We keep getting the same call from labs with ultra-high-vacuum chambers: the instrument or transfer arm they bolt on never quite points where it should. I want us to make a port aligner, a flexible coupling that sits between chamber port and instrument, is adjusted from outside with ordinary hand tools, and then locks. Both ends are CF63 to ISO 3669: 114 mm flange, 17.5 mm thick, eight 8.4 mm holes on 92.2 mm, standard copper gasket. The bolt holes at the two ends must line up. The usual gap is 110 mm face to face.

Users need at least 4 mm of length each way, 4 mm sideways each way and 4 degrees of tilt. They often want length and tilt together, with 2.5 mm sideways still in hand. With the faces in line, the bore mustn't be narrower than the gasket's 63.7 mm. It has to carry an 80 N instrument on a side port, with the weight 100 mm beyond the face. Neighbouring ports are close, so stay inside a 180 mm circle at any setting, and under 3 kg, because people fit it one-handed. Chambers run at 1e-10 mbar and bake at 180 C. Leakage must be under 1e-10 mbar l/s, and it should survive 500 full realignments.

We'd build about 100 a year. I'd like parts and labour under 800 euros, so don't plan on much tooling. We have CNC turning and milling, sheet metal, TIG and laser welding and a clean room. We also have the usual outside suppliers for castings, forgings, mouldings, springs, foil work, standard hardware, grinding and coating.

# The design

**What the coupling has to resist**

I size for 5 mm of length, 5 mm of offset and 5 degrees of tilt each way, and for a 100 N instrument, so the brief's figures keep a reserve.

The largest steady load is the air. On a flexible wall 65 mm inside and 90 mm outside, the effective area is about 48 cm², so 1 bar pulls the flanges together with 480 N. The instrument adds a side load and a tipping moment. Nothing may slide or be threaded inside the vacuum.

**Aiming in every direction without a stage**

One option is a stage: three jack screws for length and tilt, and a cross slide for offset. Its rings must lie outside the 114 mm flange to leave the bolts reachable. Two steel rings, 118 mm inside, 160 mm outside and 10 mm thick, weigh about 1.5 kg. The vacuum body alone is about 2 kg, so the stage breaks the 3 kg limit. Aluminium rings would pass, but the slideways would still have to be machined, which works against the cost aim.

Six parallel struts would be light, but they don't resist offset. I therefore lean them in a zigzag. Each rim carries three pairs of pivots, 20 degrees apart in a pair, and the upper pairs sit 60 degrees round from the lower ones. Each strut is 102.6 mm between centres and leans 25.7 degrees. Six such links fix the upper flange completely, and each carries only push or pull.

The upper half is the lower one turned over and rotated 225 degrees. That is five bolt-hole pitches, so the holes line up.

The air puts 480 / 6 / cos 25.7° = 89 N on each strut. With the instrument and the flexible wall's side force at full offset, I estimate 290 N in the worst strut, still to be tested.

**A wall that can shear by 5 mm**

Only 41 mm of length is left for the bellows. Over 14 folds the pitch is 2.93 mm. Full offset moves each end fold by 3 × 77.5 × 5 / (14 × 41) = 2.0 mm at its mean diameter, about two thirds of the pitch. The rounded folds of a formed bellows can't close that far, so I choose edge-welded diaphragms of 316LN. The free length is 56 mm and the bellows is fitted compressed. The most open fold then reaches 4.95 mm at its mean diameter against 4.0 mm free, about a quarter more.

Air pressure sets the foil. Taking the 12.5 mm web as a clamped strip, the limit pressure is 4 × yield × t² / w². At 300 MPa, 0.10 mm foil gives 0.8 bar and would bulge at the first pump-down. Foil of 0.15 mm gives 1.7 bar cold, and about 1.15 bar hot at 200 MPa.

**Getting a tool to the knife edge**

The gasket seals on a knife at 77.2 mm diameter, inside an 82.5 mm recess. Turned in the flange, its outer flank lies in a gap 2.65 mm wide, which only a slender face-grooving tool enters. I put the knife on a separate 316L ring, where an ordinary tool reaches the flank from the side. The price is one more piece and a tight stack. The flange's shoulder is 8.5 mm deep and the ring 7.85 mm high, each within 0.02 mm, so the tip lies 0.61 to 0.69 mm under the face.

A neck of 316L joins ring to bellows. It is TIG welded to the ring from the bore, so no crevice faces the vacuum, and only stitched to the flange outside. Its end plate leaves 14 mm behind the flange. An M8 x 45 bolt, put in from the mating side, projects 10 mm there into its nut.

**Pivots where the bolt holes are**

Three pairs can't avoid eight holes. With 20 degrees in a pair, some pivots sit at best 5 degrees from a hole, which is only 5 mm round the rim. Two of mine are nearly in line with one, where just 6.7 mm of metal remains. A blind M5 thread there would lose about 2 mm to the tap's lead and hold less than one diameter.

So each pivot gets a 316L spacer, welded into a flat socket 5.5 mm deep and tapped M5 over 6.5 mm. The socket stops 1.2 mm short of the nearest hole. The spacer also stands 4 mm proud of the rim, which gives the strut's eye room to swing.

**Struts that adjust and stay put**

Making our own ball joints means hardened, ground balls, which the cost aim rules out at this volume. I buy M5 rod ends with bronze liners, rated 3 kN. Each strut has a right-hand and a left-hand one, joined by a sleeve of 8 mm hexagon bar in 303. One turn changes the strut by 1.6 mm. The lead angle is 0.8 / (π × 4.48), about 3.3 degrees against a friction angle of 8.5 at 0.15, so the thread holds its load while the lock nuts are slack.

Length, tilt and 3 mm of offset together take up to 6.75 turns, or 5.4 mm at each end. Shanks 35 mm long sit 11.2 mm deep at mid setting and 5.8 to 16.6 mm over the range. The shank length is a special order, because 2 mm less would leave 3.8 mm.

**Making a hundred a year**

- Flanges, knife rings and necks are turned from hollow bar. There are no dies or patterns to pay off. The flange's face, recess and shoulder come from one chucking, and its holes and sockets are milled after.
- Sleeves are cut from hexagon bar, drilled through and tapped from both ends. A nick marks the left-hand end.
- Spacers are turned from bright bar and tapped once welded in.
- Diaphragms are blanked, rippled, and welded at the bore and then at the rim.
- Rod ends, nuts and M5 x 16 cap screws are bought in stainless.

**Order of assembly**

1. Weld the spacers into the flanges and tap them.
2. Laser weld the bellows to both necks.
3. Lay the knife rings in the flanges and slip these over the necks. Pin the bolt holes in line in a jig, then weld necks to rings and stitch them to the flanges.
4. Clean and leak test, with the flanges braced apart.
5. Build six struts to one length and fix each with two screws at 5 Nm.
6. Set 110 mm, lock the nuts, test again and cap the ends.

**Check against the brief**

- Length, offset and tilt: met, 5 mm, 5 mm and 5 degrees each way, taken singly.
- Moves together: met, with 3 mm of offset left at full length and tilt.
- Adjusting and locking from outside: met, with 8 mm spanners on sleeves and nuts.
- CF63 ends, holes in line, 110 mm gap: met.
- Bore: met, 65 mm with the faces in line. At full offset the straight view narrows to 60 mm.
- Instrument load: to be tested. The estimated 290 N is far below the rod ends' 3 kN. Friction under the screws is the closer limit: an estimated 3.7 kN of clamp at 200 C, at 0.1, holds 370 N.
- Circle: met, 148 mm in line and about 162 mm at the worst combined setting.
- Mass: met, about 2.3 kg.
- Vacuum, leakage and the 180 C bake: to be tested. The foil's hot margin is thin, and standard 316LN doesn't guarantee the 200 MPa behind it, so the foil must be bought with a certificate for that.
- 500 realignments: to be tested. I estimate about 2,000 reversals at full offset, the hardest duty, and the end folds will take some set. The stainless threads can gall, so they need a bake-proof anti-seize paste, still to be chosen.
- Cost: not costed. Bought rod ends, bar stock and the absence of dies for the solid pieces serve it. Quotes must be set against the 800 euros, above all for the bellows, whose diaphragms do need dies.

There are no travel stops. Full offset at the shortest length would close the end folds solid, and the struts can twist the bellows, which ruins it. Counting turns is no guard, and strut stops won't be one either, as that setting takes only about 4 turns. A limit on offset and twist between the flanges is still to be designed. The balls also tilt an estimated 12.8 of their 13 degrees at the extreme setting. The rod ends' maker must confirm the 13, or my 5 degrees of tilt must come down towards the brief's 4.

Worse, 14 turns out from mid setting (11.2 / 0.8) a sleeve comes off both shanks, and the instrument can swing down on whoever is adjusting it. Safe adjustment is therefore missed. Before release, each strut must get a stop or catch that acts after 6.75 turns and by 7.75, with 11.2 − 7.75 × 0.8 = 5 mm of each shank still in the sleeve; the model that follows doesn't yet have one. Still to be worked out is where it can bear. The thread multiplies the hand: 10 N on a 100 mm spanner is 1 Nm, which at 0.15 friction drives a shank against its stop with at least 1 kN. A stop inside the sleeve has to pass the 4.2 mm bore, and a neck of 2.5 mm there yields at about 1 kN (4.9 mm² at 200 MPa). One outside has to be stronger and still leave the sleeve and both nuts open to the spanners.

design.py (build123d, millimetres) builds the pieces and their assembly, and ends with product, the parts list, where each made piece names the folder of its shop programs. Its other words: bodies: what moves as one, the first standing still; joins: how the copies of a body hold; joints: a tree, each at 0 in the pose drawn; loops: pins that close a linkage; couples: gears, screws, belts and cables; springs: their two ends; order: each copy with the way it comes from, and how far; show: about six seconds of the product at work; stands: false if it is held, hung or bolted down; mounted: what a wall, door or bench holds; carries: the load of its use; yearly: how many are made in a year; spec: the ratings, loads, sizes and flows of such a product; tolerances: datums, sizes and fits that matter, by piece.

FILE: design.py
from math import radians, tan

from build123d import *


LENGTH = 110  # face to face
STROKE, OFFSET, TILT = 5, 5, 5  # rated travel each way: mm, mm, degrees
SHARED_OFFSET = 3  # the moves share the bellows: this much offset is left at full stroke and tilt together
VACUUM_LOAD, PAYLOAD, OVERHANG = 480, 100, 100

# Flange: CF63 to ISO 3669
FLANGE_D, FLANGE_T, INSERT_BORE = 114, 17.5, 68
BOLTS, BOLT_HOLE, BOLT_CIRCLE = 8, 8.4, 92.2
RECESS_D, RECESS_DEPTH = 82.5, 1.2
KNIFE_D, KNIFE_DEPTH, KNIFE_FLANK, KNIFE_BACK = 77.2, 0.65, 20, 0.3
# The knife stands on an insert, as in a rotatable flange, where a lathe tool reaches its flank; the seam lies in the corner of the recess
INSERT_PLAY = 0.05
INSERT_D = RECESS_D - INSERT_PLAY
KNIFE_ROOT = KNIFE_DEPTH + (INSERT_D - KNIFE_D) / 2 * tan(radians(KNIFE_FLANK))
SHOULDER = 8.5  # under the face: the insert lies on the flange's shoulder, and the neck butts against it
KNIFE_BAND = 0.02  # each way, on the shoulder's depth and on the insert's height, which together set the knife's depth
EDGE = 0.3

# Neck with end plate, and bellows
NECK_D, NECK_BORE, NECK_FLARE = 70, 65, 2
NECK_PLAY, NECK_FILLET = 0.1, 1
PLATE_T, BEVEL_W, BEVEL_H = 3, 2, 1
LIP_T, RELIEF_W, RELIEF_DEPTH = 0.4, 0.6, 0.6  # a groove in the plate's rim leaves the lip that is fused with the end diaphragm
LAND_W, LAND_H = 1.5, 0.5  # the end diaphragm lies on this land, its ripples clear of the plate
BELLOWS_D, BELLOWS_BORE, BELLOWS_L, FOLDS = 90, 65, 41, 14
FOLD_MOUTH = 1
FOIL, BELLOWS_FREE = 0.15, 56  # fitted compressed, so that full offset opens no fold by more than a quarter
BELLOWS_Z = (LENGTH - BELLOWS_L) / 2
NECK_L = BELLOWS_Z - SHOULDER

# Pivots: three pairs on each rim, M5 throughout
PAIRS, FIRST_PAIR, PAIR_SPREAD = 3, 82.5, 20
PIVOT_R, PIVOT_Z = 65, FLANGE_T / 2
THREAD, PITCH, TAP_DRILL, MOUTH_D = 5, 0.8, 4.2, 5.4
# Two pivots stand in line with bolt holes, where the rim is too thin for a blind thread, so welded spacers carry the threads
SEAT_D, SEAT_DEPTH = 8.05, 5.5  # flat-bottomed socket for a spacer, 1.2 short of the nearest bolt hole
SEAT_R = FLANGE_D / 2 - SEAT_DEPTH

# Bought: rod ends with the ball of ISO 12240-4 series K, nuts to DIN 934, screws to ISO 4762
EYE_D, EYE_W, EYE_L, EYE_END_W = 16, 6, 11.5, 6
SHANK_L, SHANK_THREAD, TIP = 35, 22, 0.5  # the long shank keeps over one diameter in the sleeve at full travel
BALL_D, BALL_W, BALL_PLAY = 11.1, 8, 0.03
LINER_D, LINER_W = 12.5, 5.4
NUT_H, NUT_MOUTH = 4, 5.75
HEAD_D, HEAD_H, KEY = 8.5, 5, 4
SCREW_L, KEY_DEPTH = 16, 2.75  # A4-80 at 5 Nm: 5.3 kN on the ball, 3.7 kN at 200 C

# Sleeve and spacer
HEX, HEX_CHAMFER, SLEEVE_L, SLEEVE_LAND = 8, 30, 55, 8.6
SLEEVE_THREAD = 18  # right-hand below, left-hand above
MARK_D, MARK_W, MARK_AT = 8.4, 1, 3  # a nick across the corners tells the left-hand end
SPACER_D, SPACER_EDGE = 8, 0.2
SPACER_THREAD, RUN_OUT_D = 6.5, 5.2  # the thread ends in a clear bore, which takes the tips of tap and screw
SPACER_L = PIVOT_R - BALL_W / 2 - SEAT_R

ON_BASE = (Align.CENTER, Align.CENTER, Align.MIN)
SIDES = (-1, 1)
PIVOT_ANGLES = [FIRST_PAIR + 360 / PAIRS * pair + side * PAIR_SPREAD / 2 for pair in range(PAIRS) for side in SIDES]
REACH = 180 / PAIRS - PAIR_SPREAD  # how far round the bore a strut leans


def radial(angle, radius, z):
    """A plane whose normal points away from the bore."""
    out = Vector(1, 0, 0).rotate(Axis.Z, angle)
    return Plane(out * radius + Vector(0, 0, z), x_dir=(0, 0, 1), z_dir=out)


def make_flange():
    with BuildPart() as flange:
        Cylinder(FLANGE_D / 2, FLANGE_T, align=ON_BASE)
        chamfer(flange.edges().filter_by(GeomType.CIRCLE), EDGE)
        with Locations(Rot(180, 0, 0)):  # takes the insert, and on it the CF63 copper gasket
            CounterBoreHole(NECK_D / 2, RECESS_D / 2, SHOULDER)
        with PolarLocations(BOLT_CIRCLE / 2, BOLTS):
            Hole(BOLT_HOLE / 2)
        with Locations(*[radial(angle, SEAT_R, PIVOT_Z) for angle in PIVOT_ANGLES]):
            Cylinder(SEAT_D / 2, SEAT_DEPTH, align=ON_BASE, mode=Mode.SUBTRACT)
    return flange.part


def make_insert():
    with BuildPart() as insert:  # z = 0 is the flange's face
        with BuildSketch(Plane.XZ):
            Polygon((INSERT_BORE / 2, RECESS_DEPTH), (KNIFE_D / 2 - KNIFE_BACK, RECESS_DEPTH), (KNIFE_D / 2, KNIFE_DEPTH), (INSERT_D / 2, KNIFE_ROOT),
                    (INSERT_D / 2, SHOULDER), (INSERT_BORE / 2, SHOULDER), align=None)
        revolve(axis=Axis.Z)
        chamfer(insert.edges().group_by(Axis.Z)[-1].sort_by(SortBy.RADIUS)[-1], EDGE)
    return insert.part


def make_neck():
    tube, rim, back = (NECK_D - NECK_PLAY) / 2, BELLOWS_D / 2, NECK_L - PLATE_T
    with BuildPart() as neck:
        with BuildSketch(Plane.XZ) as section:
            Polygon((0, 0), (tube - EDGE, 0), (tube, EDGE), (tube, back), (rim - BEVEL_W, back), (rim, back + BEVEL_H), (rim, NECK_L), (0, NECK_L), align=None)
            fillet(section.vertices().sort_by_distance((tube, back))[0], NECK_FILLET)
            with Locations((rim, NECK_L - LIP_T)):
                Rectangle(RELIEF_DEPTH, RELIEF_W, align=Align.MAX, mode=Mode.SUBTRACT)
        revolve(axis=Axis.Z)
        with Locations((0, 0, NECK_L)):
            Hole(rim - LAND_W, LAND_H)
        with Locations((0, 0, NECK_L - LAND_H)):
            CounterSinkHole(NECK_BORE / 2, NECK_BORE / 2 + NECK_FLARE, counter_sink_angle=90)
    return neck.part


def make_bellows():
    pitch = BELLOWS_L / FOLDS
    with BuildPart() as bellows:
        Cylinder(BELLOWS_D / 2, BELLOWS_L, align=ON_BASE)
        Hole(BELLOWS_BORE / 2)
        with BuildSketch(Plane.XZ):
            with Locations(*[(BELLOWS_D / 2, (n + 0.5) * pitch) for n in range(FOLDS)]):
                Polygon((0, FOIL - pitch / 2), (0, pitch / 2 - FOIL), (-FOLD_MOUTH, 0), align=None)
        revolve(axis=Axis.Z, mode=Mode.SUBTRACT)
    return bellows.part


def hexagon(length, land):
    """A length of hexagon bar, its corners chamfered down to a round land at each end."""
    drop = (HEX - land / 2) * tan(radians(HEX_CHAMFER))
    with BuildPart() as bar:
        with BuildSketch():
            RegularPolygon(HEX / 2, 6, major_radius=False)
        extrude(amount=length)
        with BuildSketch(Plane.XZ):
            Polygon((land / 2, 0), (HEX, 0), (HEX, drop), align=None)
            Polygon((land / 2, length), (HEX, length - drop), (HEX, length), align=None)
        revolve(axis=Axis.Z, mode=Mode.SUBTRACT)
    return bar.part


def make_sleeve():
    with BuildPart() as sleeve:
        add(hexagon(SLEEVE_L, SLEEVE_LAND))
        Hole(TAP_DRILL / 2)
        with Locations(Rot(180, 0, 0), Pos(0, 0, SLEEVE_L)):
            CounterSinkHole(THREAD / 2, MOUTH_D / 2, SLEEVE_THREAD, 90)
        with BuildSketch(Plane.XZ):
            with Locations((MARK_D / 2, SLEEVE_L - MARK_AT)):
                Rectangle(HEX / 2, MARK_W, align=Align.MIN)
        revolve(axis=Axis.Z, mode=Mode.SUBTRACT)
    return sleeve.part


def make_spacer():
    with BuildPart() as spacer:
        Cylinder(SPACER_D / 2, SPACER_L, align=ON_BASE)
        chamfer(spacer.edges().filter_by(GeomType.CIRCLE), SPACER_EDGE)
        with Locations((0, 0, SPACER_L)):
            CounterSinkHole(THREAD / 2, MOUTH_D / 2, counter_sink_angle=90)
        Cylinder(RUN_OUT_D / 2, SPACER_L - SPACER_THREAD, align=ON_BASE, mode=Mode.SUBTRACT)
    return spacer.part


def make_lock_nut():
    with BuildPart() as nut:
        add(hexagon(NUT_H, HEX))
        with Locations(Rot(180, 0, 0), Pos(0, 0, NUT_H)):
            CounterSinkHole(THREAD / 2, NUT_MOUTH / 2, NUT_H, 120)
    return nut.part


def make_rod_end():
    with BuildPart() as body:
        with BuildSketch(Plane.XZ):  # pear-shaped eye, its flanks tangent to the round
            with BuildLine():
                ring = CenterArc((0, 0), EYE_D / 2, 0, 360, mode=Mode.PRIVATE)
                flank = PointArcTangentLine((EYE_END_W / 2, EYE_L), ring, Side.LEFT)
                other = mirror(flank, Plane.YZ)
                Line((-EYE_END_W / 2, EYE_L), flank @ 0)
                ThreePointArc(flank @ 1, (0, -EYE_D / 2), other @ 1)
            make_face()
        extrude(amount=EYE_W / 2, both=True)
        chamfer(body.faces().filter_by(Axis.Y).edges(), EDGE)
        Cylinder(THREAD / 2, SHANK_L, align=ON_BASE)
        chamfer(body.edges().group_by(Axis.Z)[-1], TIP)
        Cylinder(LINER_D / 2, EYE_W, rotation=(90, 0, 0), mode=Mode.SUBTRACT)
    return body.part


def make_liner():
    with BuildPart() as liner:
        Cylinder(LINER_D / 2, LINER_W, rotation=(90, 0, 0))
        Sphere(BALL_D / 2 + BALL_PLAY, rotation=(90, 0, 0), mode=Mode.SUBTRACT)
    return liner.part


def make_ball():
    with BuildPart() as ball:
        Sphere(BALL_D / 2)
        Box(BALL_D, BALL_D, BALL_W, mode=Mode.INTERSECT)
        Hole(THREAD / 2)
    return ball.part


def make_screw():
    with BuildPart() as screw:
        Cylinder(HEAD_D / 2, HEAD_H, align=ON_BASE)
        with Locations((0, 0, -SCREW_L)):
            Cylinder(THREAD / 2, SCREW_L, align=ON_BASE)
        rounds = screw.edges().filter_by(GeomType.CIRCLE).sort_by(Axis.Z)
        chamfer([rounds[0], rounds[-1]], TIP)
        with BuildSketch(Plane.XY.offset(HEAD_H)):
            RegularPolygon(KEY / 2, 6, major_radius=False, rotation=30)
        extrude(amount=-KEY_DEPTH, mode=Mode.SUBTRACT)
    return screw.part


def eye_plane(pivot, other):
    """A rod end on its pivot: the shank points at the other pivot, the eye faces its screw."""
    along = (other.origin - pivot.origin).normalized()
    return Plane(pivot.origin, x_dir=pivot.z_dir.cross(along), z_dir=along)


LOWER = [radial(angle, PIVOT_R, PIVOT_Z) for angle in PIVOT_ANGLES]
UPPER = [radial(angle + side * REACH, PIVOT_R, LENGTH - PIVOT_Z) for angle, side in zip(PIVOT_ANGLES, SIDES * PAIRS)]
LOWER_EYES = [eye_plane(low, up) for low, up in zip(LOWER, UPPER)]
UPPER_EYES = [eye_plane(up, low) for low, up in zip(LOWER, UPPER)]
STRUT_L = (UPPER[0].origin - LOWER[0].origin).length
SLEEVE_Z = (STRUT_L - SLEEVE_L) / 2
# The upper half is the lower one turned over: bolt holes in line, pivot pairs half a step on
TURNED_OVER = Pos(0, 0, LENGTH) * Rot(0, 0, 2 * FIRST_PAIR + 180 / PAIRS) * Rot(180, 0, 0)

if __name__ == "__main__":
    flange, insert, neck, sleeve, spacer = make_flange(), make_insert(), make_neck(), make_sleeve(), make_spacer()
    rod_end, liner, ball, nut, screw = make_rod_end(), make_liner(), make_ball(), make_lock_nut(), make_screw()
    assembly = Compound(children=[
        Location() * flange,  # Flange-1
        TURNED_OVER * flange,  # Flange-2
        Location() * insert,  # Knife insert-1
        TURNED_OVER * insert,  # Knife insert-2
        Pos(0, 0, SHOULDER) * neck,  # Neck-1
        TURNED_OVER * Pos(0, 0, SHOULDER) * neck,  # Neck-2
        Pos(0, 0, BELLOWS_Z) * make_bellows(),  # Bellows-1
        *[eye.offset(SLEEVE_Z).location * sleeve for eye in LOWER_EYES],  # Sleeve
        *[eye.offset(SLEEVE_Z - NUT_H).location * nut for eye in LOWER_EYES],  # Lock nut RH
        *[eye.offset(SLEEVE_Z + SLEEVE_L).location * nut for eye in LOWER_EYES],  # Lock nut LH
        *[eye.location * rod_end for eye in LOWER_EYES],  # Rod end RH
        *[eye.location * liner for eye in LOWER_EYES],  # Liner RH
        *[pivot.location * ball for pivot in LOWER],  # Ball RH
        *[eye.location * rod_end for eye in UPPER_EYES],  # Rod end LH
        *[eye.location * liner for eye in UPPER_EYES],  # Liner LH
        *[pivot.location * ball for pivot in UPPER],  # Ball LH
        *[pivot.offset(SEAT_R - PIVOT_R).location * spacer for pivot in LOWER + UPPER],  # Spacer
        *[pivot.offset(BALL_W / 2).location * screw for pivot in LOWER + UPPER],  # Screw
    ])

COUNT = len(LOWER)
STRUTS = range(1, COUNT + 1)
LEAD = PITCH / 360  # mm a degree, on each of a sleeve's two threads
TURNS = 6.75 * 360  # each way, for stroke, tilt and shared offset together; no stop ends it, and a sleeve comes off after 14 turns
SWIVEL = [-4.5, 4.5]  # an eye swings 13 degrees about its screw's axis and sits 8.5 off it; this is its shorter way


def thread(male, hand, start, end):
    return {"male": male, "d": THREAD, "pitch": PITCH, "hand": hand, "from": [0, 0, start], "to": [0, 0, end]}


def bought_end(mark, hand):
    """One hand of rod end, with its lock nut."""
    unit = f"stainless rod end M5, male, {hand}-hand, bronze liner, bore 5, eye 16, long shank {SHANK_L}, 3 kN"
    return {
        f"Rod end {mark}": {"bought": unit, "material": "stainless steel 304", "finish": "stainless", "threads": [thread(True, hand, SHANK_L, SHANK_L - SHANK_THREAD)]},
        f"Liner {mark}": {"bought": unit, "material": "phosphor bronze", "finish": "brass"},
        f"Ball {mark}": {"bought": unit, "material": "stainless steel 440C", "finish": "chrome"},
        f"Lock nut {mark}": {"bought": f"hexagon nut DIN 934 M5, {hand}-hand, A2", "material": "stainless steel 304", "finish": "stainless", "threads": [thread(False, hand, 0, NUT_H)]},
    }


def strut_bodies(n):
    return {f"lower eye {n}": [f"Rod end RH-{n}", f"Liner RH-{n}"], f"lower nut {n}": [f"Lock nut RH-{n}"], f"sleeve {n}": [f"Sleeve-{n}"],
            f"upper eye {n}": [f"Rod end LH-{n}", f"Liner LH-{n}"], f"upper nut {n}": [f"Lock nut LH-{n}"]}


def strut_joints(n):
    """The sleeve turns once both nuts are run back; they then follow it and, jammed against it, keep the length."""
    line = {"at": LOWER_EYES[n - 1].origin, "axis": LOWER_EYES[n - 1].z_dir}
    turns = [-TURNS, TURNS]
    return [
        {"name": f"swivel {n}", "type": "ball", "on": "base", "moves": f"lower eye {n}", **line, "range": SWIVEL},
        {"name": f"adjust {n}", "type": "turn-slide", "on": f"lower eye {n}", "moves": f"sleeve {n}", **line,
         "range": {"turn": turns, "slide": [-TURNS * LEAD, TURNS * LEAD]},
         "after": {f"lower lock {n}": -TURNS, f"upper lock {n}": -TURNS}, "holds_by": [f"Lock nut RH-{n}", f"Sleeve-{n}"]},
        {"name": f"extend {n}", "type": "screw", "on": f"sleeve {n}", "moves": f"upper eye {n}", **line, "pitch": -PITCH, "range": turns},
        *[{"name": f"{end} lock {n}", "type": "screw", "on": f"{end} eye {n}", "moves": f"{end} nut {n}", **line, "pitch": pitch, "range": turns,
           "after": {f"adjust {n}.turn": TURNS}} for end, pitch in (("lower", PITCH), ("upper", -PITCH))],
    ]


def strut_couples(n):
    """The screws keep the eyes from spinning, so the sleeve climbs the lower shank and drives the upper one out by as much again."""
    return [{"follows": f"adjust {n}.slide", "drive": f"adjust {n}.turn", "ratio": LEAD, "between": [f"Sleeve-{n}", f"Rod end RH-{n}"]},
            {"follows": f"extend {n}", "drive": f"adjust {n}.slide", "ratio": -1 / LEAD, "between": [f"Rod end LH-{n}", f"Sleeve-{n}"], "left": True}]


def strut_order(n):
    along, low, up = LOWER_EYES[n - 1].z_dir, LOWER[n - 1].z_dir, UPPER[n - 1].z_dir
    return [
        *[{"group": f"{mark} end {n}", "steps": [{"put": [f"Rod end {mark}-{n}", f"Liner {mark}-{n}", f"Ball {mark}-{n}"]},
                                                 {"put": [f"Lock nut {mark}-{n}"], "from": way, "travel": 20}]} for mark, way in (("RH", along), ("LH", -along))],
        {"group": f"strut {n}", "steps": [{"put": [f"Sleeve-{n}"]}, {"put": [f"@RH end {n}"], "from": -along, "travel": 15}, {"put": [f"@LH end {n}"], "from": along, "travel": 15}]},
        {"put": [f"@strut {n}"], "from": (low + up).normalized(), "travel": 25},
        {"put": [f"Screw-{n}"], "from": low, "travel": 25},
        {"put": [f"Screw-{n + COUNT}"], "from": up, "travel": 25},
    ]


def flange_order(n, pivots, face):
    """A flange with its six spacers and its insert."""
    return [{"put": [f"Flange-{n}"]},
            *[{"put": [f"Spacer-{k + (n - 1) * COUNT}"], "from": pivot.z_dir, "travel": 10} for k, pivot in zip(STRUTS, pivots)],
            {"put": [f"Knife insert-{n}"], "from": [0, 0, face], "travel": 10}]


def settings(move):
    """The angle of each sleeve that moves the upper flange so, about the middle of the bellows."""
    pose = Pos(0, 0, LENGTH / 2) * move * Pos(0, 0, -LENGTH / 2)
    return [round((((pose * up.location).position - low.origin).length - STRUT_L) / (2 * LEAD)) for low, up in zip(LOWER, UPPER)]


def sleeves(move):
    return {f"adjust {n}.turn": angle for n, angle in zip(STRUTS, settings(move))}


def locks(angles):
    return {f"{end} lock {n}": angle for n, angle in zip(STRUTS, angles) for end in ("lower", "upper")}


AIMED = Pos(-SHARED_OFFSET, 0, STROKE) * Rot(0, TILT, 0)
VESSEL = ["Knife insert-1", "Neck-1", "Bellows-1", "Neck-2", "Knife insert-2"]
product = {
    "name": "Six-strut bellows port aligner CF63",
    "yearly": 100,
    "pieces": {
        "Flange": {"folder": "flange", "material": "stainless steel 316L", "finish": "stainless"},
        "Knife insert": {"folder": "insert", "material": "stainless steel 316L", "finish": "stainless"},
        "Neck": {"folder": "neck", "material": "stainless steel 316L", "finish": "stainless"},
        "Bellows": {"folder": "bellows", "material": "stainless steel 316LN", "finish": "stainless"},
        "Sleeve": {"folder": "sleeve", "material": "stainless steel 303", "finish": "stainless",
                   "threads": [thread(False, "right", 0, SLEEVE_THREAD), thread(False, "left", SLEEVE_L, SLEEVE_L - SLEEVE_THREAD)]},
        "Spacer": {"folder": "spacer", "material": "stainless steel 316L", "finish": "stainless"},
        "Screw": {"bought": f"ISO4762 M{THREAD}x{SCREW_L}", "material": "stainless steel 316", "finish": "#747474 stainless"},
        **bought_end("RH", "right"),
        **bought_end("LH", "left"),
    },
    "tolerances": {  # the insert's band holds for its floor and for the knife's tip, which are turned in one chucking
        "Flange": {"datums": [[KNIFE_D / 2, 0, SHOULDER], [RECESS_D / 2, 0, SHOULDER / 2]], "features": [{"at": [0, SEAT_R, 0], "place": KNIFE_BAND}]},
        "Knife insert": {"datums": [[KNIFE_D / 2, 0, SHOULDER], [INSERT_D / 2, 0, SHOULDER / 2]], "features": [{"at": [NECK_D / 2, 0, RECESS_DEPTH], "place": KNIFE_BAND}]},
    },
    "bodies": {
        "base": ["Flange-1", "Knife insert-1", "Neck-1"],
        "top": ["Flange-2", "Knife insert-2", "Neck-2", *[copy for n in STRUTS for copy in (f"Ball LH-{n}", f"Spacer-{n + COUNT}", f"Screw-{n + COUNT}")]],
        **{name: copies for n in STRUTS for name, copies in strut_bodies(n).items()},
    },
    # The bellows is laser welded to both lips; its weld to Neck-2 stands under "springs"
    "joins": [["Bellows-1", "Neck-1", "weld"],
              # Each neck is TIG welded to its insert from the bore, and laser stitched to the back of its flange between the bolt holes
              *[[f"Neck-{n}", f"{piece}-{n}", "weld"] for n in (1, 2) for piece in ("Knife insert", "Flange")],
              # Each spacer is laser welded all round at the mouth of its socket, and then tapped
              *[[f"Spacer-{n + k * COUNT}", f"Flange-{k + 1}", "weld"] for k in (0, 1) for n in STRUTS]],
    "joints": [*[joint for n in STRUTS for joint in strut_joints(n)],
               {"name": "aim", "type": "ball", "on": "upper eye 1", "moves": "top", "at": UPPER[0].origin, "axis": UPPER_EYES[0].z_dir, "range": SWIVEL}],
    "loops": [{"type": "ball", "between": [f"upper eye {n}", "top"], "at": eye.origin, "axis": eye.z_dir} for n, eye in zip(STRUTS[1:], UPPER_EYES[1:])],
    "couples": [couple for n in STRUTS for couple in strut_couples(n)],
    "springs": [{"copy": "Bellows-1", "from": ["base", [0, 0, BELLOWS_Z]], "to": ["top", [0, 0, LENGTH - BELLOWS_Z]]}],
    "order": [
        *flange_order(1, LOWER, -1),
        {"group": "upper flange", "steps": flange_order(2, UPPER, 1)},
        # Split copper chill rings grip lip and foil on their common diameter, and centre them for the weld
        {"group": "bellows with necks", "steps": [{"put": ["Neck-1"]}, *[{"put": [copy], "from": [0, 0, 1], "travel": 20} for copy in ("Bellows-1", "Neck-2")]]},
        # The flanges turn freely on the necks until a jig pins their bolt holes and spacers; it holds the length until the struts are on
        {"put": ["@bellows with necks"], "from": [0, 0, 1], "travel": 20},
        {"put": ["@upper flange"], "from": [0, 0, 1], "travel": 20},
        *[step for n in STRUTS for step in strut_order(n)],
    ],
    "show": [
        {"move": locks([-TURNS] * COUNT), "seconds": 0.7},
        {"move": sleeves(Pos(0, 0, STROKE)), "seconds": 1},
        {"move": sleeves(Pos(0, 0, -STROKE)), "seconds": 1.2},
        {"move": sleeves(Pos(-OFFSET, 0, 0)), "seconds": 1.2},
        {"move": sleeves(AIMED), "seconds": 1.2},
        {"move": locks(settings(AIMED)), "seconds": 0.8},
    ],
    "carries": [{"on": ["Flange-2"], "newtons": VACUUM_LOAD + PAYLOAD}],
    "stands": False,
    "mounted": ["Flange-1"],
    "spec": {
        "mates": [["Flange-1", "CF63 flange", [0, 0, 0], [0, 0, -1]], ["Flange-2", "CF63 flange", [0, 0, LENGTH], [0, 0, 1]]],
        "vacuum": VESSEL, "wetted": VESSEL, "mbar": 1e-11, "bake_c": 200, "range_c": [5, 200], "size": [None, None, LENGTH], "grams": 2300,
        "flows": [{"of": "vacuum", "bar": 1, "in": [0, 0, 3], "out": [0, 0, LENGTH - 3], "bore": BELLOWS_BORE}],  # the 1 bar is outside
        "loads": [{"on": "Flange-2", "newtons": PAYLOAD, "way": [1, 0, 0], "at": [0, 0, LENGTH + OVERHANG]}],  # on a side port
        # The hand works an 8 mm spanner on the sleeve, about 0.13 Nm; the strut grows by twice this slide
        "work": [{"drive": "adjust 1.turn", "by": "hand", "out": "adjust 1.slide", "travel": 2 * TURNS * LEAD, "newtons": 110}],
    },
}
